Subject: powered transfer trolley for our hospital fleet

We rent equipment to hospitals. They keep asking for a battery trolley with which one carer can move a lying patient sideways between a bed, a scanner table and an operating table, and then wheel the patient away. Lifting by hand injures their staff. Our units change wards weekly, hit door frames and are wiped with disinfectant many times a day. We would take 200 a year.

It must carry and transfer a 200 kg patient, and weigh no more than 220 kg itself. The beds and tables it serves have tops between 520 and 820 mm above the floor. The patient must be carried at least 600 mm sideways, supported over at least 1.6 m of his length. Once the height is set, fetching a patient or laying him down should take under 90 seconds.

With its rails up it must pass doors 1,100 mm wide, and it must fit a bed lift 2,400 mm long. One carer must be able to move it loaded along level corridors, with powered help. It needs safe parking brakes.

Both sides need rails that stand at least 250 mm above the patient surface, hold 500 N pushed outward at the top, and fold away for a transfer. An infusion bag must hang at least 1 m above the patient.

Our charging rooms are equipped for 24 V, and no mains may come on board. One charge should last for 15 transfers, each with 100 m of travel. The trolley must comply with IEC 60601-1.

We expect you have the usual workshop for a medical equipment maker, with machining, tube and sheet work, welding and assembly, and outside suppliers for castings, forgings, pressings, mouldings, extrusions, printed parts, coatings, springs, electronics and standard components.

**Design reasoning**

**What one carer asks of it**

The loaded trolley weighs about 446 kg. Three cases govern: the patient moving sideways, the patient sitting on an edge, and someone leaning on a rail. The castors stand 278 mm either side of the middle. If they trail inward, the wheels stand only 238 mm out. A 200 kg patient on the side edge, at 386 mm, then tips with 200 × 148 = 29,600 kg·mm, against 246 × 238 = 58,500. While the drive wheel is down it carries some 73 kg, which leaves 173 × 238 = 41,200.

Someone beside the trolley who pulls a rail outward with 500 N, or 51 kg, tips it with 51 × 1,134 = 57,800 when the deck is at its highest. With the trolley empty and the drive wheel down, that is missed: the wheels would have to stand 57,800 / 173 = 334 mm out, or the board's top stay below 520 mm while the drive wheel is down. Which of them is to be worked out before release.

**Carrying a patient without tipping over**

A rigid board that holds the patient out in the air fails. At 600 mm, with the wheels inward, it tips with 200 × (600 − 238) = 72,400 kg·mm, against 246 × 238 = 58,500. Winching a sheet needs about 1 kN at a friction of 0.5, all of it dragged under the skin.

So a thin board slides under the patient and rests on the mattress. It has two 5 mm panels of phenolic laminate, each in its own endless belt, and is 11.5 mm thick. A bar is fixed to the upper belt. It crosses first, then stands while the board goes out, so the belt's top stays still under the patient. Bar and board come home together. The lower belt is anchored at the deck's edge, so its underside stays still on the mattress.

Rollers at the panel edges would be 5 mm rods 1,780 mm long, which bow by far more than their own diameter under the belt's 100 N. The belts slide round PVC nose strips instead. Along the root, 22 ramps of 1 in 4 turn a 10 mm shift into 2.5 mm of take-up.

**Pulling square over 1.8 metres**

Fetching 200 kg should take about 1,380 N, an estimate still to be tested. The board's drive is rated at 1,700 N. On a 13-tooth sprocket of 19.9 mm radius that is 34 N·m, and the gearmotor gives 40.

A motor at each end of board and bar would mean four motors, and a lagging one would rack the board. One motor per slide drives both ends through a lengthwise tube, 20 mm outside and 15 inside. With half the torque, 17 N·m, it twists by 2 degrees, or 0.7 mm at the chain. The ball guides are 768 mm long, for 685 mm of stroke and a 79 mm carriage.

Each end housing has two 12 mm plates of 6061, laser cut and then machined, because they locate guides, shafts and idlers. The side members are a 6063 extrusion: one profile gives screw ports, the belt's anchor groove and a rounded rib outside. The board hangs on one shoulder screw at each end, in an upright slot, so it settles on the mattress by its own weight.

**A lift that passes through level**

Deck, rails and board come to about 169 kg, so the lift raises 3.6 kN with the patient. At 520 mm only about 90 mm remains between base and deck frames. Scissor arms 1,100 mm long with their pivots 50 mm apart would lie at 2.6 degrees, and a screw along the base would need 3.6 / tan 2.6° = 80 kN.

Two swinging link frames, 282 mm between pivots and 1,250 mm apart, fit because they swing from 33 degrees below level to 44 above. At level they and the deck lie in line and the foot frame could go either way. A tie rod, set 24 degrees out of phase, carries it through. There the actuator's push on the deck helps to put about 2.3 kN on the foot frame, so the rod pulls 2.3 × 282 / 59 = 11 kN, or 81 MPa at the vent hole of its 25 × 2 tube. With the patient on the foot end it reaches nearly 19 kN and 140 MPa. Links, cranks and rod are S355, with their bores reamed after welding.

The actuator is worst off at the top, where its lever is 111 mm and the load's 202: 3.6 × 202 / 111 = 6.6 kN, of 8 kN available.

**Rolling, steering and parking**

The base is a welded frame of box tube on four central-locking castors, each good for 150 kg. A pedal at either end turns a hexagon rod through two castors, and a bar ties both rods together.

Powered castors would have to be matched in speed. One 24 V, 250 W hub wheel near the middle lets the carer swing the trolley round it, and lifts clear for sideways moves. Its strut presses the tyre down with 600 × 221 / 200 = 663 N, besides the wheel's own weight. The motor pulls 120 N rated and 300 N at peak. Rolling 446 kg at an assumed 2% takes 88 N.

On 58 mm arms turned in under the deck, the bumper rollers would lie 17 mm inside its sides, and door frames would meet the rails and corner blocks first. Arms 136 mm long at all four corners bring the rollers 490 mm out: past the rails' 482, yet only 5 mm beyond the folded rail at the bed. How they take a knock is to be tested. One drip hook points outward and reaches 501 mm, so for travel the mast is turned by 25 degrees, which brings its hooks in to 478 mm. At the rail the handset's lead stands out to 523 mm, so for travel the handset hangs on the head hoop, which its coiled lead reaches.

**Rails that get out of the way**

A rail on a plain hinge would sweep some 300 mm out into the bed. Parallel arms 228 mm long sweep 133 mm, keep the rail upright and drop it by 413 mm, to below the deck. A gas spring slows the fall.

The price is force. The two arm lines lie only 18 mm apart, so 500 N at the top, 271 mm above the pivot, puts 7.4 kN into the outer arms and 2.7 kN into the latch. The latch bends the 12 mm upper shaft to about 410 MPa, hence 42CrMo4. The rails are rotationally moulded in PP: 400 a year, each about 1.1 m long, don't justify an injection tool.

**Energy, wiring and what may run when**

Fetching and delivering a patient takes eight motor strokes of 23 s at 120 W, or 6.1 Wh. Lifting up and down takes 288 W × 58 s = 4.6 Wh, and 100 m of travel 250 W × 91 s = 6.3 Wh. Fifteen transfers take 255 Wh. Two 12 V, 23 Ah blocks in series hold 552.

The batteries sit in a strapped stainless box beside the base. Main board, drivers and contactor hang under the deck in a closed box that opens downward. Cables run in holders along the deck, and slack loops join deck and base. Grip leads run inside the handles.

Board and bar run only with the castors braked, the drive wheel up and the left rail folded. Before the board leaves, two distance sensors must find a level bed edge. The stop button cuts the contactor, and no single broken core reads as "go".

**Assembly and service**

Cut plates and covers have square edges, which are broken by hand before they are painted or fitted. The base comes first, with wheel unit, castors, cover and brakes. Battery box, links and tie rod follow, then the subframe with its actuator and control box. Bulkheads and side members go on next, shimmed against the weldment's length, and then chains and guides. The board is built aside and laid on. Rails, handles and drip pole follow. Last, the control box is shut from below with four screws, which also open it for service.

**Check against the brief**

The model that follows doesn't yet have the bed straps with their switches, the lift's hand crank and the moved, stronger castors that are named below. All of them must be in it before release.

- Patient, 200 kg: lift and slides are rated for it, but the castors aren't when he sits at an edge or corner (see the last weak spot); the full load is to be tested.
- Mass, 220 kg: missed. The estimate is 246 kg. No cheap change saves 26 kg, and some below add to it: would the buyer accept that?
- Heights, 520 to 820 mm: met without load, 500 to 850 at the board's top; 820 under full load is to be tested, as the foot end sinks.
- Sideways travel: met, 685 mm. Supported length: met, 1,780 mm; taller patients overhang it.
- Time: to be tested. Three strokes at 30 mm/s take 69 s, which leaves 21 s to fasten and free both straps.
- Door: met, 980 mm over the bumper rollers, 991 mm if the drip hooks aren't turned in, or 1,013 mm with the handset left on its rail. Lift: met, about 2,240 mm over handset and drip hooks.
- One carer on the level: to be tested.
- Parking brakes: fitted; holding is to be tested.
- Rail height: met, 284 mm. The 500 N push: the rail's strength is to be tested; the empty trolley can tip under it, as worked out at the start.
- Infusion bag: not yet shown for every patient. The hook is about 1.62 m above the board with the mast out. Less some 0.25 m of patient and 0.3 m of bag, 1.07 m remain. A mast of 520 mm would leave only 0.72 m, so it is 870 mm long. Drawn out, it stands about 2.16 m above the floor even with the deck at its lowest, and must be lowered at doors. The 0.07 m to spare rests on guesses, and a patient over 0.32 m deep uses it up. It is to be checked with the largest patient and bag, and pole and mast lengthened if it falls short.
- 24 V without mains: met. Fifteen transfers: to be tested.
- Disinfectant and IEC 60601-1: to be tested.

Weak spots:

- On a 1 in 20 ramp the slope alone takes 218 N, above the motor's rating, so a second carer must help.
- The board can't carry a patient without a bed under it. Two straps must tie the bed to the deck, and the board must run only while both are buckled. That is missed: their anchors, their hold on different beds, and the buckles' switches with their leads have to be worked out.
- The folded rail and the bumper rollers keep the bed's edge at least 490 mm from the trolley's middle. A patient who lies centred is set down only 195 mm inside that edge, so he should ride nearer the transfer side. A groove across each end strip of the board, beside belt and sheet, marks his place 80 mm from the trolley's middle. From there he is set down 275 mm inside the edge, which is to be tried with broad patients.
- The lift can't be lowered by hand. Its actuator needs a hand crank at the deck's side, on a flexible shaft that keeps hands out from under the deck, or a power failure strands the patient at that height. That is missed: the crank's place and the shaft's way past beams and sills have to be worked out.
- Under full load the deck's foot end sinks by an estimated 18 to 24 mm. The levelling rule allows for this, but needs a loaded trial.
- A 200 kg patient sitting on the foot housing puts more than 150 kg on each foot castor, and can tip the trolley when these trail inward. The foot castors must move toward the foot, and all four must bear a patient at one corner, which with the wheels inward puts over 200 × (386 + 238) / (2 × 238) + 246 / 4 = 324 kg on one of them. That is missed: place and rating have to be worked out and tested, and will add mass.

design.py (build123d, millimetres) builds the pieces and their assembly, and ends with product, the parts list, where each made piece names the folder of its shop programs. Its other words: bodies: what moves as one, the first standing still; joins: how the copies of a body hold; joints: a tree, each at 0 in the pose drawn; stops: copies that meet at the end of a range; loops: pins that close a linkage; couples: gears, screws, belts and cables; rolls: how it runs on the floor; springs: their two ends; cables: drawn only; order: each copy with the way it comes from, and how far; show: about six seconds of the product at work; along: threaded on before the wire is fixed; carries: the load of its use; yearly: how many are made in a year; spec: the ratings, loads, sizes and flows of such a product; drives: what moves each axis; tools: tool points with their payload. Part 1 of 5:

FILE: design.py
"""Powered lateral patient transfer trolley, wide version. X runs toward the head, Y toward the transfer side."""
import math
from contextlib import contextmanager

from build123d import *


X, Y, Z = Vector(1, 0, 0), Vector(0, 1, 0), Vector(0, 0, 1)
BOTH = (-1, 1)
PITCH = {3: 0.5, 4: 0.7, 5: 0.8, 6: 1, 8: 1.25, 10: 1.5, 12: 1.75}  # ISO metric coarse
CLEAR = {3: 3.4, 4: 4.5, 5: 5.5, 6: 6.6, 8: 9, 10: 11, 12: 12.5}
PLATE, THICK_PLATE, SHEET = 6, 8, 1.5
PIN, PIN_HOLE, END_PLAY = 12, 12.2, 1.5  # clevis pins are this much longer than their forks, and the forks this much wider than their eyes, for plate, weld and paint
GROUND_PIN, PIN_SEAT, PIN_BUSH = 11.96, 11.98, 14  # the rails' pivots: the pin, the hole that holds it, and the hole for its bush
MOULDED, DRAFT = 3, 1  # wall and draft of injection mouldings
NUT_HOLE, NUT_HEAD = 9, 1.5  # M6 rivet nuts
SWITCH_D, SWITCH_PITCH, SWITCH_L, BED_SENSOR_L, SWITCH_NUT, SWITCH_TAB = 12, 1, 30, 50, 4, 3  # M12 x 1 sensors


def polar(radius, angle):
    return Vector(radius * math.cos(math.radians(angle)), radius * math.sin(math.radians(angle)))


def bearing_of(way):
    return math.degrees(math.atan2(way.Y, way.X))


# Base
BASE_X, WHEELBASE, CASTOR_Y = 175, 1250, 278
STATIONS = (BASE_X + WHEELBASE / 2, BASE_X - WHEELBASE / 2)  # head, foot
FRAME_TOP, AXLE_TUBE, AXLE_W, TUBE_WALL = 270, 50, 40, 3
BASE_RAIL_W, BASE_RAIL_Y = 25, 148
CROSS_BAR, CROSS_BAR_X = 30, (-66, 200, 395)
SOCKET, SOCKET_WALL, SOCKET_BOTTOM, STEM_SCREW_Z = 40, 5, 186, 206
STEM_D, SOCKET_BORE = 32, 32.2  # the socket is broached for a 32 mm castor stem
COVER_BOTTOM, COVER_GAP, COVER_WALL, COVER_DRAFT, COVER_EDGE = 192, 5.5, 3, 3, 12
COVER_WAIST, COVER_LEG_Y, COVER_NOSE = 170, 313, 690
COVER_SCREW_X, COVER_SLEEVE, COVER_SLEEVE_L = (-480, 480), 8, COVER_WALL + 0.2
WELL_X, WELL_SIZE, WELL_DEPTH = -402, (270, 250), 30
SKIRT_HOLE_X, SKIRT_HOLE_Z = -63, (223, 256)
CASTOR_D, CASTOR_TRAIL, CASTOR_HUB_W, CASTOR_TYRE_W = 150, 40, 32, 23
CASTOR_HEADINGS = {"head right": 196, "head left": 180, "foot right": 126, "foot left": 180}
BRAKE_Z, BRAKE_HEX, BRAKE_SWING, BRAKE_LEVER, BRAKE_LEVER_W, BRAKE_LEVER_Y = 254, 12, 70, 54, 12, 100
BRAKE_ANGLE = -90 - BRAKE_SWING / 2
BRAKE_ROD_Y, PEDAL_REACH, PEDAL_Y, PEDAL_W, PEDAL_TILT = (-324, 346), 72, 322, 30, 45
NOTCH_W, NOTCH_RADIUS, BRAKE_TIE_W, BRAKE_TIE_T = 6.6, 7, 16, 10
BRAKED_AT, BRAKE_SWITCH_GAP, BRAKE_TAB_Y = Vector(STATIONS[0], BRAKE_Z) + polar(BRAKE_LEVER, BRAKE_ANGLE + BRAKE_SWING), 3, 84  # the lever's end
NOTCH_TOP = BRAKE_Z - ((AXLE_W / 2 - TUBE_WALL) * math.cos(math.radians(BRAKE_SWING / 2)) - BRAKE_LEVER_W / 2) / math.sin(math.radians(BRAKE_SWING / 2))  # its edges stop the brake lever

# Drive wheel; points are (x, z)
WHEEL_D, WHEEL_W, DROPOUT, WHEEL_LIFT = 200, 56, 84, 8
WHEEL_AT, ARM_KNEE, STRUT_FOOT = Vector(70, WHEEL_D / 2), Vector(-20, 188), Vector(182, 128)
ARM_PIVOT, HORN = Vector(-130, 186), Vector(-25, 248)  # a long arm, so that braking takes little load off the tyre
LUG_REACH, LUG_OFFSET, EYE_W = 25, 12, 12
JACK_HEAD, STRUT_HEAD = (Vector(x - CROSS_BAR / 2 - LUG_REACH, FRAME_TOP - CROSS_BAR / 2 - LUG_OFFSET) for x in CROSS_BAR_X[1:])
STRUT_L, JACK_L, STRUT_SEAT = (STRUT_HEAD - STRUT_FOOT).length, (JACK_HEAD - HORN).length, 26

# Battery box
BOX_X, BOX_BACK, BOX_BOTTOM = -169, 182, 136  # it hangs low, so that the lowest sill stays 25 mm above the lid
BOX_L, BOX_W, BOX_H, LID_RIM, BOX_BEND, LINER = 370, 96, 180, 16, 1.5, 1
HANGER_X, STRAP_Z, STRAP_W, CASE_HANDLE_Y = 150, 222, 25, 24
LEDGE_L, LEDGE_T, LEDGE_LIP = 60, 3, 16
BATTERY, BATTERY_RECESS = (181, 77, 167), (32, 28, 10)  # 12 V 23 Ah block; its terminals stand in corner recesses, up to its full height
TERMINAL_X, TERMINAL_IN, TERMINAL_D, BOOT_H, BOOT_L = 70, 14, 10, 9, 24
PAD_T = BOX_W - 2 * SHEET - BATTERY[1]  # fuse, leads and socket lie behind the blocks, over the pad
BOX_CABLE, PLUG_CUT, PLUG_SCREW, PLUG_L, PLUG_POLE = Vector(BOX_L / 2, SHEET + PAD_T / 2, 141), (21, 11), 15, 28, 4
FUSE = (70, 14, 18)

# Lift; points are (x, z), those of the link frames from a base pivot
PIVOT_Z, LINK, LINK_ANGLE, LINK_Y, LUG_W = 328, 282, 5, 188, 38
DECK_LOW, DECK_HIGH = 500, 850
DECK_PIVOT = polar(LINK, 180 - LINK_ANGLE)
TORQUE_TUBE_AT, TORQUE_TUBE_D, TORQUE_TUBE_WALL, TIE_AT = Vector(-162, 156), 50, 6, Vector(-125, 70)
LIFT_CRANK = 50
PUSH_AT = TORQUE_TUBE_AT + polar(LIFT_CRANK, 120)
TIE_CRANK = (TIE_AT - TORQUE_TUBE_AT).length
TIE_Y, TIE_D, TIE_WALL, TIE_EYE_L, TIE_EYE_W, TIE_VENT = 100, 25, 2, 130, 22, 295
SLEEVE_D, BUSH_D, BUSH_FLANGE, SIDE_PLAY = 16, 18, 1, 0.2
FLANGE_PLAY, BACK_PLAY, FORK_PLAY = 0.5, 1.5, 0.3  # room for weld and paint: the flanges locate the links, and the bolts draw the forks shut
SLEEVE_L = BACK_PLAY + THICK_PLATE + BUSH_FLANGE + FLANGE_PLAY
FORK_W, CHEEK_Y = SLEEVE_L + FORK_PLAY, LINK_Y - BACK_PLAY + SLEEVE_L
ANCHOR, ACTUATOR_CLOSED, FORK_Y = Vector(32, 566), 454, (32 + END_PLAY) / 2  # the actuator's end switch stops the deck at its lowest height, above the base pivots' bolts
FLAG_SCREW, FLAG_T, LOAD_HEAD = Vector(-26, 10), 4, 20  # the actuator's anchor is a load pin, which weighs the deck

# Deck; heights are from the top of the support sheet
DECK_Z, DECK_W, LENGTH = 666, 816, 2140
SKIN, SKIN_Y = 4, 369
BEAM_H, BEAM_W, BEAM_Y, BEAM_PITCH, SKIN_SCREW_Y = 70, 40, 243, 435, (-170, 170)
BEAM_X = [k * BEAM_PITCH for k in range(-2, 3)]
SILL_W, SILL_WALL, SILL_Y = 25, 2, CHEEK_Y + THICK_PLATE
SILL_TOP = -SKIN - BEAM_H
SILL_BOTTOM = SILL_TOP - BEAM_H
TAB_SCREWS, TAB_SHIM = ((183, -96), (215, -56)), 1  # shims take up the weldment's length
SILL_VENT = Vector(830, -14)
SIDE_IN, SIDE_OUT, SIDE_H, SIDE_PORTS = 364, 394, 79, ((379, -22), (379, -66))
SEAM_Z, SEAM_W, SEAM_DEPTH = -25, 2, 2
RING_X, STOP_X, GAUGE_X, PANEL_Y, PANEL_Z, PANEL_SCREW = {-1: (-780, -430, -305, -185, 295, 420, 780), 1: (780,)}, -420, 705, 380, -113, 18
TAB_W, TAB_R = 56, 19
PANEL_T, STOP_HOUSING, STOP_SCREWS = 3, (76, 44, 48), [(s * 32, t * 16) for s in BOTH for t in BOTH]
CHARGE_X = 640
BED_SENSOR_X, BED_SENSOR_Y, BED_SENSOR_Z = {"head": 540, "foot": -300}, 392, -16  # their faces, in the side member behind the left rail
HOUSING_IN, HOUSING_OUT, HOUSING_Y, WALL, TOP_COVER = 916, 1013, 389, 12, 3
HOUSING_KNEE, HOUSING_CORNER = Vector(250, -118), Vector(HOUSING_Y, -103)
COVER_SCREW_Y, FLOOR_SCREW_Y = (-330, -110, 110, 330), (-200, 0, 200)
GROOVES, PLATE_SCREWS = [z - 3.5 * k for z in (-19, -51) for k in range(4)], ((-270, -11), (-270, -41))
CORNER_LAND, CORNER_EDGE, CORNER_SCREW_Z, CORNER_LOW_SCREW_Z = 396, 398, -10, -73
TRAY_Y, TRAY_IN, TRAY_KNEE, TRAY_Z = 240, 875, 958, -151

# Transfer drives
STROKE = 685
CHAIN_PITCH, CHAIN_LINKS, SPROCKET_TEETH, CHAIN_Z, SHAFT_Y = 9.525, 158, 13, -74, 328  # 06B-1
SPROCKET_R = CHAIN_PITCH / 2 / math.sin(math.pi / SPROCKET_TEETH)
CHAIN_SPAN = (CHAIN_LINKS - SPROCKET_TEETH) / 2 * CHAIN_PITCH
IDLER_Y = CHAIN_SPAN - SHAFT_Y
SHAFT_D, KEY, KEY_L, HUB_L, BEARING_D, BEARING_W = 15, 5, 18, 20, 32, 9  # 6002 bearings, DIN 6885 keys
BEARING_SEAT = BEARING_D - 0.02  # N7
MODULE, GEAR_TEETH, GEAR_W, MOTOR_TILT = 2, 22, 20, 30
GEAR_SPAN = MODULE * GEAR_TEETH
CASE_H, CASE_POCKET, CASE_ROOM, CASE_OPENING, CASE_SCREWS = 41.5, 27, 52, 23, (Vector(2, -31), Vector(2, 31))
MOTOR_D, MOTOR_L, MOTOR_FLANGE, MOTOR_PILOT, MOTOR_PCD = 60, 238, 8, 50, 70  # size 60 planetary gearbox with a square flange
MOTOR_SHAFT_D, MOTOR_SHAFT_L, MOTOR_SHOULDER, MOTOR_KEY_L = 14, 30, 5, 25
MOTOR_SCREWS = [X * GEAR_SPAN + polar(MOTOR_PCD / 2, 45 + 90 * k) for k in range(4)]  # on the gear case
STUB_IN, STUB_SPIGOT, STUB_COLLAR, STUB_OUT, STUB_PIN = -74, -41, -6, 76, -58  # from the bulkhead's inner face
STUB_SLOT = 8  # the coupling tube's pin floats along it
SHORT_SPACER, LONG_SPACER, COUPLING_END, COUPLING_D = 9, 35, -42, 20
GUARD_D, GUARD_WALL, GUARD_SEAT, PINION_L = 25, 1.5, 3.5, CASE_H + STUB_COLLAR - MOTOR_SHOULDER
KEY_SEAT, KEYWAY, BACKLASH = 3, 2.3, 0.08
STUB_KEYS = (STUB_COLLAR - GEAR_W / 2, WALL + SHORT_SPACER + HUB_L / 2, STUB_OUT - HUB_L / 2)
GUIDE_Z, GUIDE_L, GUIDE_H, GUIDE_PITCH, CARRIAGE_L, CARRIAGE_HOLES, DOG = -21, 768, 24, 60, 79, (34, 26), 5  # low ball guide, size 15, with a long carriage
GUIDE_HOLES = [k * GUIDE_PITCH for k in range(-6, 7)]
HOME_Y, DOG_PULL = -STROKE / 2, 17.5
BOARD_DOG_X = HOUSING_IN + WALL + GUIDE_H
BAR_DOG_X = HOUSING_OUT - WALL - GUIDE_H - DOG
LINK_SCREW_Z, DOG_BOTTOM, DOG_W, IDLER_THROW = -44, -48.5, 54, 2.2
FLOAT, FLOAT_D, FLOAT_L, FLOAT_HOLE = 2, 8, 8, 8.2  # board and bar float lengthwise on pins in their dogs, between sponge washers
SHOULDER_L, SHOULDER_THREAD, SHOULDER_HEAD = 16, 11, (13, 5.5)  # ISO 7379, 8 x 16, M6
DIVIDER_W, DIVIDER_H, BUFFER_W, BUFFER_AT, DOG_SLOT_Y = 8, 20, 18, 14, 381

# Board
BELT, PANEL, BELT_X, PANEL_X, NOSE_Y, ROOT_Y, NOSE_W = 0.25, 5, 890, 915, 386, -373, 6
BELT_PLAY = 0.5  # between the two belts' inner runs, beside the shims
SHIM = 2 * BELT + BELT_PLAY
LOWER_Z, UPPER_Z = BELT, BELT + PANEL + SHIM
BOARD_H = UPPER_Z + PANEL + BELT
# Each belt's take-up strip meets its panel on a row of self-locking ramps. Shifted 10 mm either way, it suits a belt that is 5 mm short or long
TAKE_UP_X, TAKE_UP_W, TAKE_UP_SHIFT, RAMPS, RAMP_L, RAMP_H, RAMP_R = 904, 14, 10, 22, 80, 20, 5
ADJUSTERS, ADJUSTER_L, ADJUSTER_THREAD = ((-363, 4.2), (-357, UPPER_Z + PANEL / 2)), 30, 12  # (y, z) of the set screws that shift the strips
STRIP_X, STRIP_W, STRIP_H, STRIP_PLAY, STRIP_ROUND, STRIP_SKI = 904, 20, 5, 1, 5, 8
STRIP_IN, STRIP_OUT, STRIP_TOP, BAR_HALF = PANEL_X + STRIP_PLAY, BOARD_DOG_X - FLOAT, UPPER_Z + PANEL + STRIP_H, BAR_DOG_X - FLOAT
STRIP_SCREW_Y = [-315 + 135 * k for k in range(6)]
MARK_Y, MARK_W, MARK_DEPTH = 80, 2, 0.5  # a groove at each end of the board shows where the patient's middle should lie
TRUNNION_Y, TRUNNION_Z, TRUNNION_RISE, TRUNNION_DROP = -330, 8.6, 2, 0.5  # the board lies by its own weight, and tilts 3 degrees over the deck's edge
BAR_Y, BAR_Z, BAR_W, BAR_H, CAP_H, BAR_PORT, BAR_END_L = -354, 22, 44, 10, 7, 17, 26
KEDER_Y, KEDER_Z, KEDER_D, KEDER_WEB, KEDER_STOP_L = 10, 3.4, 4, 2, 79  # from the bar's middle and underside
THUMB_X, THUMB_HOLE, RIB_Y, RIB_W, RIB_H = (-870, -440, 440, 870), 5, 379, 3, 6

# Side rails; hinge points are (y, z) from the lower pivot
RAIL_X, HINGE_Y, HINGE_Z, ARM_GAP, RAIL_FOLD = 120, 335, 484, 44, 130
RAIL_PIVOT, PAWL_PIVOT, GAS_PIVOT = Vector(95, 207), Vector(87, 91), polar(26, -95)
SHAFT_AT, RAIL_SWITCH_AT = Vector(0, ARM_GAP), Vector(-17, -26)
LATCH_ROLLER_D, LATCH_ROLLER_W, SPACER_D, SPACER_PLAY = 24, 14, 18, 0.5  # NA4901 needle bearing
SEAT_L, SEAT_W, SEAT_H, SEAT_WALL, SEAT_Z, SEAT_SCREWS = 230, 40, 120, 4, 48, ((96, 8), (70, 76))
HINGE_FACE = SILL_Y + SILL_W + SEAT_W + PLATE - HINGE_Y
CHEEK_IN, EAR_IN, ARM_IN, ARM_W, OUTER_EAR_IN, GAS_X = 42, 49, 83.5, 30, 114, 64
BELLY_ANGLE, BELLY_R, BOSS_R, LATCH_FRONT, STOP_BAR_D = 12, 45, 13, 106, 10
STOP_BAR_AT = (Vector(40, -BOSS_R - STOP_BAR_D / 2)).rotate(Axis.Z, BELLY_ANGLE - RAIL_FOLD)
LATCH_SCREWS, PADDLE_PINS, PADDLE_W = ((98, 29), (101.5, 150)), (Vector(94, 65), Vector(94, 75)), 66
FRAME_Z, WINDOW_Z, PADDLE_Z = (30, 109), (36, 103), (59, 100)  # the fingers go in under the paddle
PAWL_L, PAWL_ANGLE, PAWL_BACK, SPRING_AT, SPRING_L = (SHAFT_AT - PAWL_PIVOT).length, bearing_of(SHAFT_AT - PAWL_PIVOT), 26.5, 50, 22
PAWL_SWING, PAWL_TOP, PAWL_STOP_AT, PAWL_STOP_D, PAWL_STOP_GAP = 6.5, 5, 70, 6, 0.3
HOOK_PLAY, OVERTRAVEL, HOOK_TIP, HOOK_UNDERCUT, HEEL_ANGLE = 0.1, 0.2, 3, 2, 40
SPRING_D, SPRING_WIRE, SPRING_COILS, SPRING_FREE = 10, 0.8, 7, 30
GAS_L, GAS_EYE = (PAWL_PIVOT - GAS_PIVOT).length, 6
RAIL_IN, RAIL_T, RAIL_WALL, RAIL_EDGE, RAIL_BOTTOM, RAIL_H, RAIL_RING = 448, 34, 4, 16, 658, 304, 35
INSET_L, INSET_H, INSET_Z, INSET_DEPTH, RAIL_PLATE = 660, 120, 114, 2, 4
RAIL_SCREWS = [(s * x, z) for x, z in ((134, 70), (96, 120)) for s in BOTH] + [(0, 70), (0, 120)]
BACKING_L, BACKING_Z, BACKING_T, SLEEVE_NUT_D, SLEEVE_NUT_HEAD = 290, (60, 130), 3, 8, 12  # a plate under the inset
KISS_X, KISS_Z, KISS_W = [s * x for x in (26, 70) for s in BOTH], (72, 118), 14  # grooves that join both walls between the plates
HANDSET_X, HANDSET_DROP = 492, 115

# Handles, hoops and drip pole
POST_X, POST_Y, HANDLE_Y, POST_Z, POST_PLATE, SOCKET_R = 1040, 330, 365, 551, 5, 17
POST_SCREWS = [(s * 14, z) for s in BOTH for z in (578, 626)]
HAND_TUBE, HAND_BEND, HANDLE_TOP, HANDLE_REACH, GRIP_FROM, GRIP_L = 22, 35, 866, 180, 38, 105
HOOP_SOCKET_H, HOOP_DEPTH, HOOP_TOP, HOOP_SHOULDER = 59, 45, 722, 90
HOOP_BOW = LENGTH / 2 - HAND_TUBE / 2 - POST_X
BUMPER_REACH, BUMPER_DROP, BUMPER_TURN, BUMPER_RING = 136, 22, 20, 20  # the rollers stand 490 mm out, past the rails
POLE_AT, HOLDER_H, POLE_D, POLE_WALL, POLE_L, MAST_D, MAST_L, MAST_GUIDE_L = Vector(-1033, 405), 45, 20, 1.5, 845, 14, 870, 20
POLE_TOP, POLE_GRIP_Z, HUB_TURN, MAST_WALL, HOOK_ROOT, GLUE_GAP = 1546, 1203, 20, 1, 6, 0.1
SPARE_REACH, SPARE_TURN, HOLDER_SCREW_Z = 36, -70, (11, 34)
COLLAR_H, HUB_H, HOOK_REACH, HOOK_LOOP, HOOK_D = 48, 44, 86, 14, 4

# Control box; places are (x, y) from the middle of its top
CONTROL_X, CONTROL_Z, CONTROL_SCREW_Y = -BEAM_PITCH / 2, -21, 150
CONTROL_L, CONTROL_W, CONTROL_H, TRAY_T, GASKET, EAR_W, EAR_T = 386, 380, 115, 3, 2, 30, 3
ENTRY_D, ENTRY_Z, END_ENTRY_Z, LANE_Z = 20, -41, -79, 618
ENTRY_X = {1: {"bar motor": -165, "stop": -58, "battery": -28, "gauge": 0, "charge": 28, "foot bed": 56, "handset": 84, "throttle": 112, "rail": 140, "head bed": 168},
           -1: {"board motor": -10, "lift": 30, "mode": 165}}  # the cables' entries in the left and the right wall
END_ENTRY_Y = {"loom": -60, "load": 70}  # and in the head end
CLIP_X, CLIP_Y, CLIP_ROOM = (-480, 0, 150, 330, 480), 272, (48, 52)
PCB_AT, PCB_SIZE, PCB_HOLES = (105, 90), (160, 100), (150, 90)
DRIVER_AT, DRIVER = [(-125, y) for y in (-150, -75, 0, 75, 150)], (90, 60, 30)
CONTACTOR_AT, CONTACTOR = (-18, 10), (60, 44, 50)
UNIT_FLANGE, UNIT_FLANGE_T, UNIT_SCREW = 14, 3, 8
SOCKET_IN, SOCKET_H, SOCKET_PITCH, CORE_PITCH = 9, 6, 12, 5.5
PLUGS = {**{name: (x, 42) for name, x in (("supply", -60), ("stop", -42), ("gauge", -25), ("bus", -5), ("load", 18), ("brake", 40), ("mode", 60))}, "charge": (-63, -42),
         **{name: (ENTRY_X[1][name] - PCB_AT[0], -42) for name in ("foot bed", "handset", "throttle", "rail", "head bed")}}  # on the main board, which hangs face down
POWER_PLUGS, POWER_PITCH, POWER_PEG, POWER_PEG_HOLE = {"supply": 4, "gauge": 3}, 3.96, Vector(-1.5, 3.4), 1.45  # shrouded JST VH headers: their ways, and the peg's place from pin 1


# ---------------------------------------------------------------- modelling helpers

DRILLED = []


def outline(*corners):
    """A face in XY through corners (x, y) or (x, y, radius)."""
    points = [Vector(*tuple(c)[:2]) for c in corners]
    edges, ends = [], []
    for k, (corner, p) in enumerate(zip(corners, points)):
        radius = corner[2] if isinstance(corner, tuple) and len(corner) > 2 else 0
        a, b = (points[k - 1] - p).normalized(), (points[(k + 1) % len(points)] - p).normalized()
        half = math.acos(max(-1, min(1, a.dot(b)))) / 2
        ends.append((p + a * radius / math.tan(half), p + b * radius / math.tan(half)))
        if radius:
            edges.append(Edge.make_three_point_arc(ends[-1][0], p + (a + b).normalized() * (radius / math.sin(half) - radius), ends[-1][1]))
    edges += [Edge.make_line(a[1], b[0]) for a, b in zip(ends, ends[1:] + ends[:1]) if (a[1] - b[0]).length > 1e-6]
    face = Face(Wire(edges))
    return face if face.normal_at().Z > 0 else -face


def mirrored(*corners):
    """Corners of a right half, followed by those of the left half."""
    return [*corners, *[(-c[0], *c[1:]) for c in corners[::-1] if c[0]]]


def wrap(*circles):
    """The face that a band round circles (centre, radius) encloses; they are given counter-clockwise."""
    centres, radii = [Vector(*c) for c, _ in circles], [r for _, r in circles]
    ways = []
    for k in range(len(circles)):
        step = centres[(k + 1) % len(circles)] - centres[k]
        ways.append(bearing_of(step) - math.degrees(math.acos((radii[k] - radii[(k + 1) % len(circles)]) / step.length)))
    edges = []
    for k, (c, r) in enumerate(zip(centres, radii)):
        sweep, n = (ways[k] - ways[k - 1]) % 360, (k + 1) % len(circles)
        edges.append(Edge.make_three_point_arc(*(c + polar(r, ways[k - 1] + sweep * f) for f in (0, 0.5, 1))))
        edges.append(Edge.make_line(c + polar(r, ways[k]), centres[n] + polar(radii[n], ways[k])))
    return Face(Wire(edges))


def folded(points, thick, radius):
    """The section of bent sheet: it lies left of the line through the points; radius is the inner one."""
    points = [Vector(*p) for p in points]
    left = [(b - a).normalized().rotate(Axis.Z, 90) for a, b in zip(points, points[1:])]
    near, far = [], []
    for p, a, b in zip(points, left[:1] + left, left + left[-1:]):
        turn, q = a.cross(b).Z, p + (a + b) * thick / (1 + a.dot(b))
        near.append((p.X, p.Y, 0 if abs(turn) < 1e-9 else radius + thick * (turn > 0)))
        far.append((q.X, q.Y, 0 if abs(turn) < 1e-9 else radius + thick * (turn < 0)))
    return outline(*near, *far[::-1])


def at(point, z=Z, x=None):
    """A place with the piece's Z along z."""
    return Location(Plane(origin=point, z_dir=z, x_dir=x or (Y if abs(Vector(z).X) > 0.9 else X)))


def block(x, y, z, radius=0, mode=Mode.ADD):
    """A block between the limits x, y and z, with its upright edges rounded."""
    plan = outline(*((x[i], y[j], radius) for i, j in ((0, 0), (1, 0), (1, 1), (0, 1))))
    extrude(Pos(0, 0, z[0]) * plan, z[1] - z[0], dir=Z, mode=mode)


def rod(d, length, *spots, way=Z, mode=Mode.ADD):
    add([Solid.make_cylinder(d / 2, length, Plane(origin=Vector(*s), z_dir=way)) for s in spots or [(0, 0, 0)]], mode=mode)


def prism(face, start, end, plane=Plane.XY, mode=Mode.ADD):
    """The face, drawn on the plane, from start to end along the plane's normal."""
    extrude(plane.offset(start) * face, end - start, dir=plane.z_dir, mode=mode)


def turned(*profile, mode=Mode.ADD):
    """Revolves corners (radius, z) about Z."""
    revolve(Plane.XZ * outline(*profile), Axis.Z, mode=mode)


def hexagon(across_flats):
    return outline(*(polar(across_flats / math.sqrt(3), 60 * k) for k in range(6)))


def hole(d, depth, spots, into=Z, tap=False, blind=False, ream=False, sink=0, fine=0):
    """Machined holes. A blind thread is drilled two pitches deeper; sink is a 90 degree countersink's diameter, fine a fine thread's pitch."""
    for spot in spots:
        start = Plane(origin=Vector(*spot), z_dir=into)
        tools = [Solid.make_cylinder(d / 2, depth, start)]
        if tap and blind:
            tools.append(Solid.make_cylinder((d - PITCH[d]) / 2, depth + 2 * PITCH[d], start))
        if sink:
            tools.append(Solid.make_cone(sink / 2, 0, sink / 2, start))
        add(tools[0].fuse(*tools[1:]) if tools[1:] else tools[0], mode=Mode.SUBTRACT)
        DRILLED.append(dict(at=start.origin, into=Vector(into), d=d, depth=depth, tap=tap, blind=blind, ream=ream, sink=sink, fine=fine))


def cut_holes(d, thick, *spots):
    """Holes that are cut with the outline."""
    rod(d, thick, *spots, mode=Mode.SUBTRACT)


def box_tube(w, h, wall, length):
    """Welded box section along Z, about the origin."""
    block((-w / 2, w / 2), (-h / 2, h / 2), (-length / 2, length / 2), 1.5 * wall)
    block((wall - w / 2, w / 2 - wall), (wall - h / 2, h / 2 - wall), (-length / 2, length / 2), 0.5 * wall, Mode.SUBTRACT)


def round_tube(d, wall, length, start=0):
    rod(d, length, (0, 0, start))
    rod(d - 2 * wall, length, (0, 0, start), mode=Mode.SUBTRACT)


def bent(points, radius, d, wall=0):
    """Tube or wire through corner points, with bends of one centre-line radius."""
    with BuildLine() as line:
        FilletPolyline(*points, radius=radius)
    start = Plane(origin=points[0], z_dir=Vector(points[1]) - Vector(points[0]))
    section = Face(Wire.make_circle(d / 2, start), [Wire.make_circle(d / 2 - wall, start)] if wall else [])
    sweep(section, line.wire())


def chamfered_pin(d, length, edge=0.5):
    turned((0, 0), (d / 2 - edge, 0), (d / 2, edge), (d / 2, length - edge), (d / 2 - edge, length), (0, length))


# ---------------------------------------------------------------- base

AXLE_TUBE_Z = FRAME_TOP - AXLE_TUBE / 2
NOTCH_Z = NOTCH_TOP - NOTCH_RADIUS - AXLE_TUBE_Z


def notch_window():
    """The brake lever's notch opens the tube's tension side, so its root is a window with round ends, through both webs."""
    return wrap(*(((NOTCH_Z, s * NOTCH_W / 2 - BRAKE_LEVER_Y), NOTCH_RADIUS) for s in BOTH))


def make_axle_tube():
    with BuildPart() as p:
        box_tube(AXLE_W, AXLE_TUBE, TUBE_WALL, 2 * CASTOR_Y - SOCKET)
        prism(notch_window(), -AXLE_W, AXLE_W, Plane.YZ, Mode.SUBTRACT)
        block((-AXLE_W, AXLE_W), (-AXLE_TUBE, NOTCH_Z), (-BRAKE_LEVER_Y - NOTCH_W / 2, -BRAKE_LEVER_Y + NOTCH_W / 2), mode=Mode.SUBTRACT)
    return p.part


def make_base_rail():
    with BuildPart() as p:
        box_tube(BASE_RAIL_W, AXLE_TUBE, TUBE_WALL, WHEELBASE - AXLE_W)
        hole(NUT_HOLE, TUBE_WALL + 1, [(0, AXLE_TUBE / 2, x) for x in COVER_SCREW_X], -Y)
    return p.part


def make_cross_bar():
    with BuildPart() as p:
        box_tube(CROSS_BAR, CROSS_BAR, TUBE_WALL, 2 * BASE_RAIL_Y - BASE_RAIL_W)
    return p.part


def make_castor_socket():
    middle = (FRAME_TOP + SOCKET_BOTTOM) / 2
    with BuildPart() as p:
        box_tube(SOCKET, SOCKET, SOCKET_WALL, FRAME_TOP - SOCKET_BOTTOM)
        block((-SOCKET_BORE / 2, SOCKET_BORE / 2), (-SOCKET_BORE / 2, SOCKET_BORE / 2), (SOCKET_BOTTOM - middle, FRAME_TOP - middle), SOCKET_WALL, Mode.SUBTRACT)
        hole(15, SOCKET, [(0, -SOCKET / 2, BRAKE_Z - middle)], Y)
        hole(CLEAR[8], SOCKET_WALL + 1, [(0, -SOCKET / 2, STEM_SCREW_Z - middle)], Y)
    return p.part


def make_pivot_lug():
    with BuildPart() as p:
        extrude(outline(*mirrored((LUG_W / 2, FRAME_TOP - PIVOT_Z), (LUG_W / 2, LUG_W / 2, LUG_W / 2 - 1))), PLATE)
        hole(PIN_HOLE, PLATE, [(0, 0)], ream=True)
    return p.part


def make_wheel_hanger():
    """It is welded to the underside and the flank of a cross bar."""
    flank, top = CROSS_BAR_X[0] - CROSS_BAR / 2 - ARM_PIVOT.X, FRAME_TOP - CROSS_BAR - ARM_PIVOT.Y
    with BuildPart() as p:
        extrude(outline((flank + 26, top), (flank, top), (flank, top + 22), (flank - 6, top + 22), (-15, 8, 14), (-15, -15, 14), (12, -15, 14), (flank + 26, top - 12)), PLATE)
        hole(PIN_HOLE, PLATE, [(0, 0)])
    return p.part


def make_brake_switch_tab():
    """Its origin is the switch's axis; its edge is welded to the head axle tube."""
    half = BRAKED_AT.X - STATIONS[0] - AXLE_W / 2
    with BuildPart() as p:
        extrude(outline(*mirrored((half, -half, 6), (half, 40))), SWITCH_TAB)
        cut_holes(CLEAR[SWITCH_D], SWITCH_TAB, (0, 0))
    return p.part


def make_wheel_lug():
    with BuildPart() as p:
        extrude(outline((0, 10), (0, -10), (LUG_REACH - 10, -LUG_OFFSET - 13, 8), (LUG_REACH + 13, -LUG_OFFSET - 13, 12), (LUG_REACH + 13, -LUG_OFFSET + 11, 12)), PLATE)
        cut_holes(PIN_HOLE, PLATE, (LUG_REACH, -LUG_OFFSET))
    return p.part


def make_battery_hanger():
    """Its origin is the box's lower rear edge. The inner leg hangs from the base rail, round the cover's skirt."""
    rail, top = BASE_RAIL_Y - BOX_BACK, FRAME_TOP - AXLE_TUBE - BOX_BOTTOM
    with BuildPart() as p:
        extrude(outline((rail - 8, top), (rail - 8, -21, 12), (20, -21, 40), (BOX_W - 16, -LEDGE_T - 4), (BOX_W - 16, -LEDGE_T), (0, -LEDGE_T),
                        (0, 150, 3), (-9, 150, 3), (-9, 14, 4), (rail + 8, 14, 4), (rail + 8, top)), PLATE)
    return p.part


def make_battery_ledge():
    """One end of the box stands on it; its origin is under the box's rear edge."""
    front = BOX_W + 2 * LEDGE_T
    with BuildPart() as p:
        prism(folded([(0, -LEDGE_T), (front, -LEDGE_T), (front, LEDGE_LIP)], LEDGE_T, LEDGE_T), -LEDGE_L / 2, LEDGE_L / 2, Plane.YZ)
    return p.part


def cover_form(inset, below=0):
    """The cover's outer body, or with inset the room under it, which may reach below the rim."""
    half, top = WHEELBASE / 2, FRAME_TOP + COVER_GAP + COVER_WALL - COVER_BOTTOM - inset
    quarter = [(half + 35, COVER_LEG_Y, 20), (half - 33, COVER_LEG_Y, 20), (half - 47, COVER_WAIST, 25)]
    half_plan = [(COVER_NOSE, 0, 2400), *quarter, *[(-x, y, r) for x, y, r in quarter[::-1]]]
    plan = outline(*half_plan, *[(-x, -y, r) for x, y, r in half_plan]).outer_wire()
    shrink = inset - below * math.tan(math.radians(COVER_DRAFT))
    with BuildPart() as p:
        extrude(Pos(0, 0, -below) * Face(plan.offset_2d(-shrink) if shrink else plan), top + below, dir=Z, taper=COVER_DRAFT)
        fillet(p.faces().sort_by(Axis.Z)[-1].edges(), COVER_EDGE - inset)
        with BuildSketch(Plane.XY.offset(top)):  # a well for the patient's things
            with Locations((WELL_X, 0)):
                RectangleRounded(WELL_SIZE[0] + inset, WELL_SIZE[1] + inset, 40 + inset / 2)
        extrude(amount=-WELL_DEPTH, taper=35, mode=Mode.SUBTRACT)
        fillet(p.faces().filter_by(Plane.XY).sort_by(Axis.Z)[1].edges(), 8 + inset)
        fillet(p.faces().sort_by(Axis.Z)[-1].inner_wires()[0].edges(), 9 - inset)
    return p.part


LUG_SLOT, LUG_SLOT_R = (LUG_W + 12, FORK_W + 2 * PLATE + 4), 8
LUG_SLOTS = [(s * WHEELBASE / 2, t * (CHEEK_Y - FORK_W / 2)) for s in BOTH for t in BOTH]
LOOM_HOLE = Vector(328 - BASE_X, -60)  # between tie rod and actuator


def make_base_cover():
    top = FRAME_TOP + COVER_GAP + COVER_WALL - COVER_BOTTOM
    with BuildPart() as p:
        add(cover_form(0))
        add(cover_form(COVER_WALL, 1), mode=Mode.SUBTRACT)
        for x, y in LUG_SLOTS:
            block((x - LUG_SLOT[0] / 2, x + LUG_SLOT[0] / 2), (y - LUG_SLOT[1] / 2, y + LUG_SLOT[1] / 2), (top - 8, top + 1), LUG_SLOT_R, Mode.SUBTRACT)
        hole(COVER_SLEEVE + 0.5, 5, [(x, s * BASE_RAIL_Y, top) for x in COVER_SCREW_X for s in BOTH], -Z)
        hole(20, 5, [LOOM_HOLE + Z * top], -Z)
        hole(3, 8, [(SKIRT_HOLE_X, COVER_WAIST, z - COVER_BOTTOM) for z in SKIRT_HOLE_Z], -Y)
        for s in BOTH:
            hole(16, 8, [(x * WHEELBASE / 2, s * (COVER_LEG_Y - 1), BRAKE_Z - COVER_BOTTOM) for x in BOTH], -s * Y)
    return p.part


def make_cover_spacer():
    """Its sleeve takes the screw's force past the cover."""
    seat = COVER_GAP - NUT_HEAD
    with BuildPart() as p:
        turned((3.2, 0), (7, 0), (7, seat), (COVER_SLEEVE / 2, seat), (COVER_SLEEVE / 2, seat + COVER_SLEEVE_L), (3.2, seat + COVER_SLEEVE_L))
    return p.part


def make_castor_stem():
    """Central-locking castor: a 32 mm stem with a cam for the hexagon rod."""
    with BuildPart() as p:
        turned((0, 140), (10, 140), (10, 170), (27, 170), (27, 174), (19, 176), (19, SOCKET_BOTTOM), (STEM_D / 2, SOCKET_BOTTOM), (STEM_D / 2, 267), (STEM_D / 2 - 1, 268), (0, 268))
        rod(18.1, 40, (0, -20, BRAKE_Z), way=Y, mode=Mode.SUBTRACT)
        rod(8, 14, (0, -STEM_D / 2, STEM_SCREW_Z), way=Y, mode=Mode.SUBTRACT)
    return p.part


def make_castor_cam():
    with BuildPart() as p:
        rod(18, 26, (0, 0, -13))
        prism(hexagon(BRAKE_HEX + 0.1), -13, 13, mode=Mode.SUBTRACT)
    return p.part


def make_castor_body():
    axle = Vector(CASTOR_TRAIL, 0, CASTOR_D / 2)
    with BuildPart() as p:
        turned((0, 45), (14, 45, 8), (29, 70, 30), (29, 160), (28, 160.5), (29, 161), (29, 170, 2), (0, 170))
        for s in BOTH:
            rod(CASTOR_D + 4, 30, axle + Y * s * CASTOR_HUB_W / 2, way=s * Y, mode=Mode.SUBTRACT)
        prism(wrap(((axle.X, axle.Z), CASTOR_D / 2 - 5), ((-12, 105), 24), ((-20, 55), 16)), -CASTOR_HUB_W / 2, CASTOR_HUB_W / 2, Plane.XZ)
        rod(20.1, 31, (0, 0, 139.5), mode=Mode.SUBTRACT)
        rod(12.1, 60, axle - Y * 30, way=Y, mode=Mode.SUBTRACT)
    return p.part


def make_castor_wheels():
    near, far, rim = CASTOR_HUB_W / 2 + 0.5, CASTOR_HUB_W / 2 + 1 + CASTOR_TYRE_W, CASTOR_D / 2 - 10
    half = [(0, far + 4), (rim - 12, far + 3, 60), (rim, far), (rim, near), (6, near)]
    with BuildPart() as p:
        turned(*half, *[(c[0], -c[1], *c[2:]) for c in half[::-1]])
    return p.part


def make_castor_tyre():
    with BuildPart() as p:
        turned((CASTOR_D / 2 - 10, 0), (CASTOR_D / 2, 0, 6), (CASTOR_D / 2, CASTOR_TYRE_W, 6), (CASTOR_D / 2 - 10, CASTOR_TYRE_W))
    return p.part


def make_brake_rod():
    length = BRAKE_ROD_Y[1] - BRAKE_ROD_Y[0]
    with BuildPart() as p:
        extrude(hexagon(BRAKE_HEX), length)
        hole(5, 14, [(0, 0, 0)], Z, tap=True, blind=True)
    return p.part


def make_brake_lever():
    with BuildPart() as p:
        rod(22, PLATE)
        extrude(wrap(((0, 0), BRAKE_LEVER_W / 2), ((BRAKE_LEVER, 0), BRAKE_LEVER_W / 2)), PLATE)
        rod(18, PLATE, (BRAKE_LEVER, 0))
        extrude(hexagon(BRAKE_HEX + 0.2), PLATE, mode=Mode.SUBTRACT)
        cut_holes(6.2, PLATE, (BRAKE_LEVER, 0))
    return p.part


def make_brake_tie():
    with BuildPart() as p:
        end = WHEELBASE / 2 + 9
        block((-end, end), (-BRAKE_TIE_W / 2, BRAKE_TIE_W / 2), (0, BRAKE_TIE_T))
        hole(6.2, BRAKE_TIE_T, [(s * WHEELBASE / 2, 0) for s in BOTH])
    return p.part


PEDAL_MIDDLE, PEDAL_HUB, PEDAL_SOCKET, PEDAL_WALL, PEDAL_WEB, PEDAL_BOSS = PEDAL_W / 2 + 1, 13, BRAKE_ROD_Y[1] - PEDAL_Y, 5, 3, 19
PEDAL_KEEL = [(0, -13, 60), (PEDAL_REACH - 17, 0), (PEDAL_REACH + 30, 0)]  # its underside, where the mould parts

def pedal_form(inset):
    """Both arms and their pads' cups, or with inset the room under them."""
    with BuildPart() as p:
        plan = Plane.ZX.offset(-15) * Pos(PEDAL_MIDDLE, 0) * outline(*mirrored((11.3 - inset, -PEDAL_REACH), (11.3 - inset, PEDAL_REACH)))
        extrude(plan, 28, taper=DRAFT)
        prism(outline(*mirrored((0, -20), (PEDAL_REACH, -20), (PEDAL_REACH, 11 - inset), (PEDAL_REACH - 22, 11 - inset, 40), (0, 5 - inset, 60))), 0, PEDAL_W, mode=Mode.INTERSECT)
        add([Solid.make_cone(17.4 - inset, 17 - inset, 18 - 5 * inset / 3, Plane(origin=(s * PEDAL_REACH, -5, PEDAL_MIDDLE), z_dir=Y)) for s in BOTH])
    return p.part


def make_pedal():
    """Z is the rod's axis, from the inner face outward; the pads face +Y."""
    with BuildPart() as p:
        add(pedal_form(0))
        add(pedal_form(PEDAL_WALL), mode=Mode.SUBTRACT)
        prism(outline(*mirrored(*PEDAL_KEEL, (PEDAL_REACH + 30, -30))), -5, PEDAL_W + 5, mode=Mode.SUBTRACT)
        turned((0, 0), (PEDAL_HUB - 0.3, 0), (PEDAL_HUB, PEDAL_MIDDLE), (PEDAL_HUB - 0.3, PEDAL_W + 4, 3), (0, PEDAL_W + 4))
        prism(outline(*mirrored((PEDAL_HUB - 0.15, 0), (PEDAL_HUB, 3.5))), 6, PEDAL_W - 4)  # fills the nook over the hub's flanks
        for s in BOTH:  # a boss on each side of the hub
            add(Solid.make_cone(5.9, 5.6, 8.5, Plane(origin=(s * PEDAL_BOSS, 4, 13), z_dir=Y)))
            add(Solid.make_cone(3.6, 3.3, 1.5, Plane(origin=(s * PEDAL_BOSS, 12.5, 13), z_dir=-Y)), mode=Mode.SUBTRACT)
        rod(28.2, 2, *[(s * PEDAL_REACH, 11, PEDAL_MIDDLE) for s in BOTH], way=Y, mode=Mode.SUBTRACT)
        extrude(Rot(0, 0, -PEDAL_TILT - BRAKE_ANGLE) * hexagon(BRAKE_HEX + 0.55), PEDAL_SOCKET, taper=0.55, mode=Mode.SUBTRACT)
        turned((0, 0), (CLEAR[5] / 2, 0), (CLEAR[5] / 2, PEDAL_SOCKET + PEDAL_WEB), (6.6, PEDAL_SOCKET + PEDAL_WEB), (6.7, PEDAL_W + 4), (0, PEDAL_W + 4), mode=Mode.SUBTRACT)
    return p.part


def make_pedal_pad():
    with BuildPart() as p:
        turned((0, 0), (14, 0), (14, 4.5, 2), (9, 5.5), (9, 4.7), (7.5, 4.7), (7.5, 5.8), (0, 6))
        with Locations((0, 0, 5.4)):  # tread
            with PolarLocations(11.5, 24):
                Box(3, 1, 2, mode=Mode.SUBTRACT)
    return p.part


def make_rod_cap():
    with BuildPart() as p:
        turned((0, 0), (12, 0), (12, 3), (10, 4), (10, 16, 8), (0, 16))
        extrude(hexagon(BRAKE_HEX + 0.1), 10, mode=Mode.SUBTRACT)
    return p.part


# ---------------------------------------------------------------- drive wheel and battery

def make_wheel_arm():
    """Its origin is the pivot. The axle's flats take the motor's torque."""
    knee, axle, strut, horn = (point - ARM_PIVOT for point in (ARM_KNEE, WHEEL_AT, STRUT_FOOT, HORN))
    with BuildPart() as p:
        extrude(wrap((knee, 15), (axle, 20), (strut, 12), (strut + Vector(-62, 52), 10), (knee + Vector(20, 20), 15)), PLATE)
        extrude(wrap(((0, 0), 14), (knee + Vector(0, 6), 22)), PLATE)
        extrude(wrap((knee + Vector(6, 6), 20), (horn, 11)), PLATE)
        extrude(Pos(axle) * (Face(Wire.make_circle(6.1)) & outline(*mirrored((5.1, -7), (5.1, 7)))), PLATE, mode=Mode.SUBTRACT)
        cut_holes(CLEAR[6], PLATE, strut, horn)
        hole(PIN_HOLE, PLATE, [(0, 0)], ream=True)
    return p.part


def make_hub_motor_axle():
    with BuildPart() as p:
        rod(12, DROPOUT + 40, (0, 0, -DROPOUT / 2 - 20))
        for s in BOTH:
            block(sorted((5 * s, 7 * s)), (-7, 7), (-DROPOUT, DROPOUT), mode=Mode.SUBTRACT)
        rod(20, DROPOUT, (0, 0, -DROPOUT / 2))
        rod(100, 36, (0, 0, -18))  # the stator and its gears
        prism(wrap(((0, 0), 11), ((-56, 0), 5)), 0.5 - DROPOUT / 2, 2.5 - DROPOUT / 2)  # the lever that frees the brake by hand
    return p.part


def make_axle_boot():
    """It is stretched over the nut at the cable's end of the axle."""
    with BuildPart() as p:
        turned((0, 26), (6, 26), (12.5, 20, 6), (12.5, 1), (0, 1))
        prism(hexagon(17.6), 0, 14.5, mode=Mode.SUBTRACT)
        cut_holes(12.2, 15, (0, 0))
        cut_holes(7, 27, (0, 0))
    return p.part


def make_hub_motor_shell():
    half = [(10.05, 39), (22, 39, 2), (24, 34), (48, 32, 10), (52, 27), (61, 27), (63, WHEEL_W / 2 + 1), (66, WHEEL_W / 2 + 1), (66, WHEEL_W / 2 - 3), (63, WHEEL_W / 2 - 3)]
    with BuildPart() as p:
        turned(*half, *[(c[0], -c[1], *c[2:]) for c in half[::-1]], (10.05, -18.5), (50.5, -18.5), (50.5, 18.5), (10.05, 18.5))
        rod(6, 60, *[polar(56.5, 60 * k) - Z * 30 for k in range(6)])  # the side covers' screws
    return p.part


def make_hub_motor_tyre():
    half = [(63, WHEEL_W / 2 - 3), (66, WHEEL_W / 2 - 3), (66, WHEEL_W / 2 - 1), (82, WHEEL_W / 2 + 3, 20), (WHEEL_D / 2, WHEEL_W / 2 - 2, 12)]
    with BuildPart() as p:
        turned(*half, *[(c[0], -c[1], *c[2:]) for c in half[::-1]])
        for s in BOTH:  # block tread
            with Locations((0, 0, s * 22)):
                with PolarLocations(WHEEL_D / 2, 20, 4.5 * s):
                    Box(16, 7, 30, mode=Mode.SUBTRACT)
    return p.part


def eye(d, width, bore, z=0):
    """An eye about Y on the Z axis."""
    rod(d, width, (0, -width / 2, z), way=Y)
    rod(bore, width, (0, -width / 2, z), way=Y, mode=Mode.SUBTRACT)


def make_strut_body():
    with BuildPart() as p:
        turned((0, 7), (5.5, 7), (5.5, STRUT_SEAT - 3), (16, STRUT_SEAT - 3), (16, STRUT_SEAT), (8, STRUT_SEAT), (8, 130), (4.05, 130), (4.05, 27), (0, 27))
        eye(21, EYE_W, PIN_HOLE)
    return p.part


def make_strut_rod():
    with BuildPart() as p:
        turned((0, 60), (4, 60), (4, STRUT_L - STRUT_SEAT), (16, STRUT_L - STRUT_SEAT), (16, STRUT_L - STRUT_SEAT + 3), (5.5, STRUT_L - STRUT_SEAT + 3), (5.5, STRUT_L - 7), (0, STRUT_L - 7))
        eye(21, EYE_W, PIN_HOLE, STRUT_L)
    return p.part


def make_strut_spring():
    """6.5 N/mm and 248 long when free: it presses with 600 N, which puts 720 N on the tyre."""
    wire, coils, radius = 4, 22, 13
    height = STRUT_L - 2 * STRUT_SEAT - wire
    with BuildPart() as p:
        path = Edge.make_helix(height / coils, height, radius, (0, 0, wire / 2))
        sweep(Face(Wire.make_circle(wire / 2, Plane(origin=path @ 0, z_dir=path % 0))), path, is_frenet=True)
    return p.part


def make_wheel_jack_housing():
    with BuildPart() as p:
        eye(21, EYE_W, PIN_HOLE)
        block((-5, 5), (-EYE_W / 2, EYE_W / 2), (8, 17))
        block((-18, 18), (-18, 58), (16, 46), 12)
        rod(28, 80, (0, 0, 46))
        rod(34, 62, (0, 39, 46))
        rod(16.1, 90, (0, 0, 50), mode=Mode.SUBTRACT)
    return p.part


def make_wheel_jack_rod():
    """It only pushes, so the wheel can ride up over a sill. Its end switches lie just beyond the arm's range: 177 and 197 between the eyes."""
    with BuildPart() as p:
        turned((0, 58), (8, 58), (8, JACK_L - 14), (5.5, JACK_L - 14), (5.5, JACK_L - 7), (0, JACK_L - 7))
        eye(21, EYE_W, PIN_HOLE, JACK_L)
    return p.part


LID_SCREW_Z = BOX_H - 7


def make_battery_box():
    """Front and both ends; the origin is the lower rear edge's middle."""
    with BuildPart() as p:
        extrude(folded([(BOX_L / 2, 0), (BOX_L / 2, BOX_W), (-BOX_L / 2, BOX_W), (-BOX_L / 2, 0)], SHEET, BOX_BEND), BOX_H)
        for s in BOTH:
            hole(3, SHEET, [(s * BOX_L / 2, BOX_W / 2, LID_SCREW_Z)], -s * X)
        with Locations(BOX_CABLE):
            Box(2 * SHEET, *PLUG_CUT[::-1], mode=Mode.SUBTRACT)
        hole(3, SHEET, [BOX_CABLE + Z * s * PLUG_SCREW for s in BOTH], -X, tap=True)
    return p.part


def make_battery_plug():
    """A panel socket with the lead's plug in it; the flange's back is at z = 0."""
    w, h = PLUG_CUT[0] / 2 - 0.2, PLUG_CUT[1] / 2 - 0.2
    with BuildPart() as p:
        block((-w, w), (-h, h), (-7, 0), 1)
        block((-PLUG_SCREW - 4, PLUG_SCREW + 4), (-8, 8), (0, 3), 3)
        block((-w, w), (-8, 8), (3, PLUG_L), 3)
        cut_holes(CLEAR[3], 3, *[(s * PLUG_SCREW, 0) for s in BOTH])
    return p.part


def make_battery_back():
    with BuildPart() as p:
        prism(folded([(0, BOX_H), (0, 0), (BOX_W - SHEET - BOX_BEND, 0)], SHEET, BOX_BEND), SHEET - BOX_L / 2, BOX_L / 2 - SHEET, Plane.YZ)
    return p.part


LID_L, LID_W, LID_RISE = BOX_L + 2 * SHEET + 0.4, BOX_W + 2 * SHEET + 0.4, 3


def rimmed_lid(length, width):
    """A top with four rims; the origin is the middle of its upper face."""
    corner = SHEET + BOX_BEND + 1
    for across, along, plane in ((width, length, Plane.YZ), (length, width, Plane.XZ)):
        prism(folded(mirrored((across / 2, -LID_RIM), (across / 2, 0)), SHEET, BOX_BEND), corner - along / 2, along / 2 - corner, plane)


def make_battery_lid():
    with BuildPart() as p:
        rimmed_lid(LID_L, LID_W)
        cut_holes(CLEAR[4], SHEET, *[(s * 40, CASE_HANDLE_Y, -SHEET) for s in BOTH])
        for s in BOTH:
            hole(4, SHEET, [(s * LID_L / 2, 0, LID_SCREW_Z - BOX_H - LID_RISE)], -s * X)
    return p.part


def make_case_handle():
    with BuildPart() as p:
        block((-48, 48), (-14, 2), (0, 2), 4)
        rod(11, 8, *[(s * 40, 0, 0) for s in BOTH])
        bent([(-40, 3, 4), (-40, 24, 4), (40, 24, 4), (40, 3, 4)], 8, 5)
        rod(10, 60, (-30, 24, 5.2), way=X)
        cut_holes(4, 7, *[(s * 40, 0) for s in BOTH])
    return p.part


def make_lid_liner():
    """It covers the lid over terminals and leads; its origin is on the lid's underside, over the box's rear edge."""
    with BuildPart() as p:
        block((-BATTERY[0], BATTERY[0]), (4, 62), (-LINER, 0), 3)
    return p.part


def make_battery():
    (l, w, h), (along, across, deep) = BATTERY, BATTERY_RECESS
    with BuildPart() as p:
        block((-l / 2, l / 2), (-w / 2, w / 2), (0, h), 3)
        for s in BOTH:
            block(sorted((s * l / 2, s * (l / 2 - along))), (-w / 2, across - w / 2), (h - deep, h), mode=Mode.SUBTRACT)
            rod(TERMINAL_D, deep, (s * TERMINAL_X, TERMINAL_IN - w / 2, h - deep))
    return p.part


def make_terminal_boot():
    """A ring terminal and its screw under a rubber boot. Its origin is the terminal's top, and the lead leaves along X."""
    with BuildPart() as p:
        turned((TERMINAL_D / 2, 0), (TERMINAL_D / 2, -8), (9, -8), (9, BOOT_H, 3), (0, BOOT_H), (0, 0))
        rod(9, BOOT_L, (0, 0, BOOT_H / 2), way=X)
    return p.part


def make_battery_fuse():
    """A closed holder in the plus lead, which runs through it along X; its back is at y = 0."""
    l, w, h = FUSE
    with BuildPart() as p:
        prism(outline(*mirrored((l / 2, -h / 2, 4), (l / 2, h / 2, 4))), -w, 0, Plane.XZ)
    return p.part


def make_battery_pad():
    with BuildPart() as p:
        block((-BATTERY[0], BATTERY[0]), (SHEET, SHEET + PAD_T), (5, 125))
    return p.part


def make_battery_strap():
    plan = outline((-HANGER_X - PLATE / 2, -9), (HANGER_X + PLATE / 2, -9), (BOX_L / 2, 0), (BOX_L / 2, BOX_W), (-BOX_L / 2, BOX_W), (-BOX_L / 2, 0))
    with BuildPart() as p:
        extrude(Face(plan.outer_wire().offset_2d(1.2), [plan.outer_wire()]), STRAP_W, dir=Z)
        block((-26, 26), (BOX_W + 1, BOX_W + 10), (-4, STRAP_W + 4), 3)  # buckle
        prism(outline((-20, 0), (-20, STRAP_W), (-84, STRAP_W, 45), (-84, -24), (-84 + STRAP_W, -24), (-84 + STRAP_W, 0, 20)), -BOX_W - 5.2, -BOX_W - 4, Plane.XZ)  # the loose end
    return p.part


# ---------------------------------------------------------------- lift

def make_lift_link():
    with BuildPart() as p:
        extrude(wrap(((-3, 1), 17), ((-20, 54), 32), ((-170, 114), 30), (DECK_PIVOT, 19)), THICK_PLATE)
        extrude(wrap((TORQUE_TUBE_AT, 32), (DECK_PIVOT + Vector(6, 0), 15), ((-150, 60), 20)), THICK_PLATE)
        hole(BUSH_D, THICK_PLATE, [(0, 0), DECK_PIVOT], ream=True)
    return p.part


def make_torque_tube():
    with BuildPart() as p:
        round_tube(TORQUE_TUBE_D, TORQUE_TUBE_WALL, 2 * LINK_Y, -LINK_Y)
    return p.part


def crank(length, bore):
    with BuildPart() as p:
        extrude(wrap(((0, 0), 34), ((length, 0), 16)), THICK_PLATE)
        cut_holes(TORQUE_TUBE_D + 0.4, THICK_PLATE, (0, 0))
        hole(bore, THICK_PLATE, [(length, 0)], ream=True)
    return p.part


def make_tie_crank():
    return crank(TIE_CRANK, PIN_HOLE)


def make_lift_crank():
    return crank(LIFT_CRANK, PIN_HOLE)


def make_tie_rod():
    with BuildPart() as p:
        round_tube(TIE_D, TIE_WALL, WHEELBASE - 2 * (TIE_EYE_L + PLATE), TIE_EYE_L + PLATE)
        hole(4, TIE_WALL + 1, [(-TIE_D / 2, 0, WHEELBASE / 2 + s * TIE_VENT) for s in BOTH], X)  # vents for welding
    return p.part


def make_tie_cap():
    with BuildPart() as p:  # it lies between tube and eye
        rod(TIE_D + 3, PLATE)
    return p.part


def make_tie_eye():
    with BuildPart() as p:
        rod(34, THICK_PLATE)
        block((0, TIE_EYE_L), (-TIE_EYE_W / 2, TIE_EYE_W / 2), (0, THICK_PLATE))
        hole(BUSH_D, THICK_PLATE, [(0, 0)], ream=True)
    return p.part


def make_pivot_sleeve():
    with BuildPart() as p:
        chamfered_pin(SLEEVE_D - 0.04, SLEEVE_L, 0.3)
        hole(PIN_HOLE, SLEEVE_L, [(0, 0, SLEEVE_L)], -Z)
    return p.part


def make_pivot_bush():
    with BuildPart() as p:
        turned((SLEEVE_D / 2, BUSH_FLANGE), (12, BUSH_FLANGE), (12, 0), (BUSH_D / 2 + 0.02, 0), (BUSH_D / 2 + 0.02, -THICK_PLATE), (SLEEVE_D / 2, -THICK_PLATE))
    return p.part


def make_lift_actuator_housing():
    """The rear pin is the origin; the motor lies toward -X."""
    with BuildPart() as p:
        prism(wrap(((-60, 0), 33), ((0, 0), 33)), 20, 75)
        block((-16, 16), (-16, 16), (0, 21))
        rod(32, 32, (0, -16, 0), way=Y)
        rod(PIN_HOLE, 32, (0, -16, 0), way=Y, mode=Mode.SUBTRACT)
        rod(50, ACTUATOR_CLOSED - 100, (0, 0, 75))
        rod(53, 14, (0, 0, ACTUATOR_CLOSED - 39))
        rod(30.3, ACTUATOR_CLOSED, (0, 0, 75), mode=Mode.SUBTRACT)
    return p.part


def make_lift_actuator_motor():
    with BuildPart() as p:
        turned((0, 0), (28, 0), (28, 115, 3), (0, 115))
    return p.part


def make_lift_actuator_rod():
    with BuildPart() as p:
        turned((0, 75 - ACTUATOR_CLOSED), (15, 75 - ACTUATOR_CLOSED), (15, 13), (13, 15), (0, 15))
        rod(PIN_HOLE, 32, (0, -16, 0), way=Y, mode=Mode.SUBTRACT)
    return p.part


# ---------------------------------------------------------------- deck frame

BEAM_Z = -SKIN - BEAM_H / 2
HINGE_SCREWS = [(s * x, z) for x, z in SEAT_SCREWS for s in BOTH]
WELD_NUT_PILOT = 10.5  # DIN 929 M8


def make_sill():
    with BuildPart() as p:
        box_tube(SILL_W, BEAM_H, SILL_WALL, 2 * (HOUSING_IN - TAB_SHIM - THICK_PLATE))
        hole(5, SILL_W, [(SILL_W / 2, SILL_VENT.Y, s * SILL_VENT.X) for s in BOTH], -X)  # vents for welding
    return p.part


def make_deck_beam():
    with BuildPart() as p:
        box_tube(BEAM_W, BEAM_H, TUBE_WALL, 2 * BEAM_Y)
        hole(3, TUBE_WALL + 1, [(0, BEAM_H / 2, y) for y in SKIN_SCREW_Y], -Y, tap=True)
        hole(NUT_HOLE, TUBE_WALL + 1, [(0, -BEAM_H / 2, s * CONTROL_SCREW_Y) for s in BOTH], Y)
    return p.part
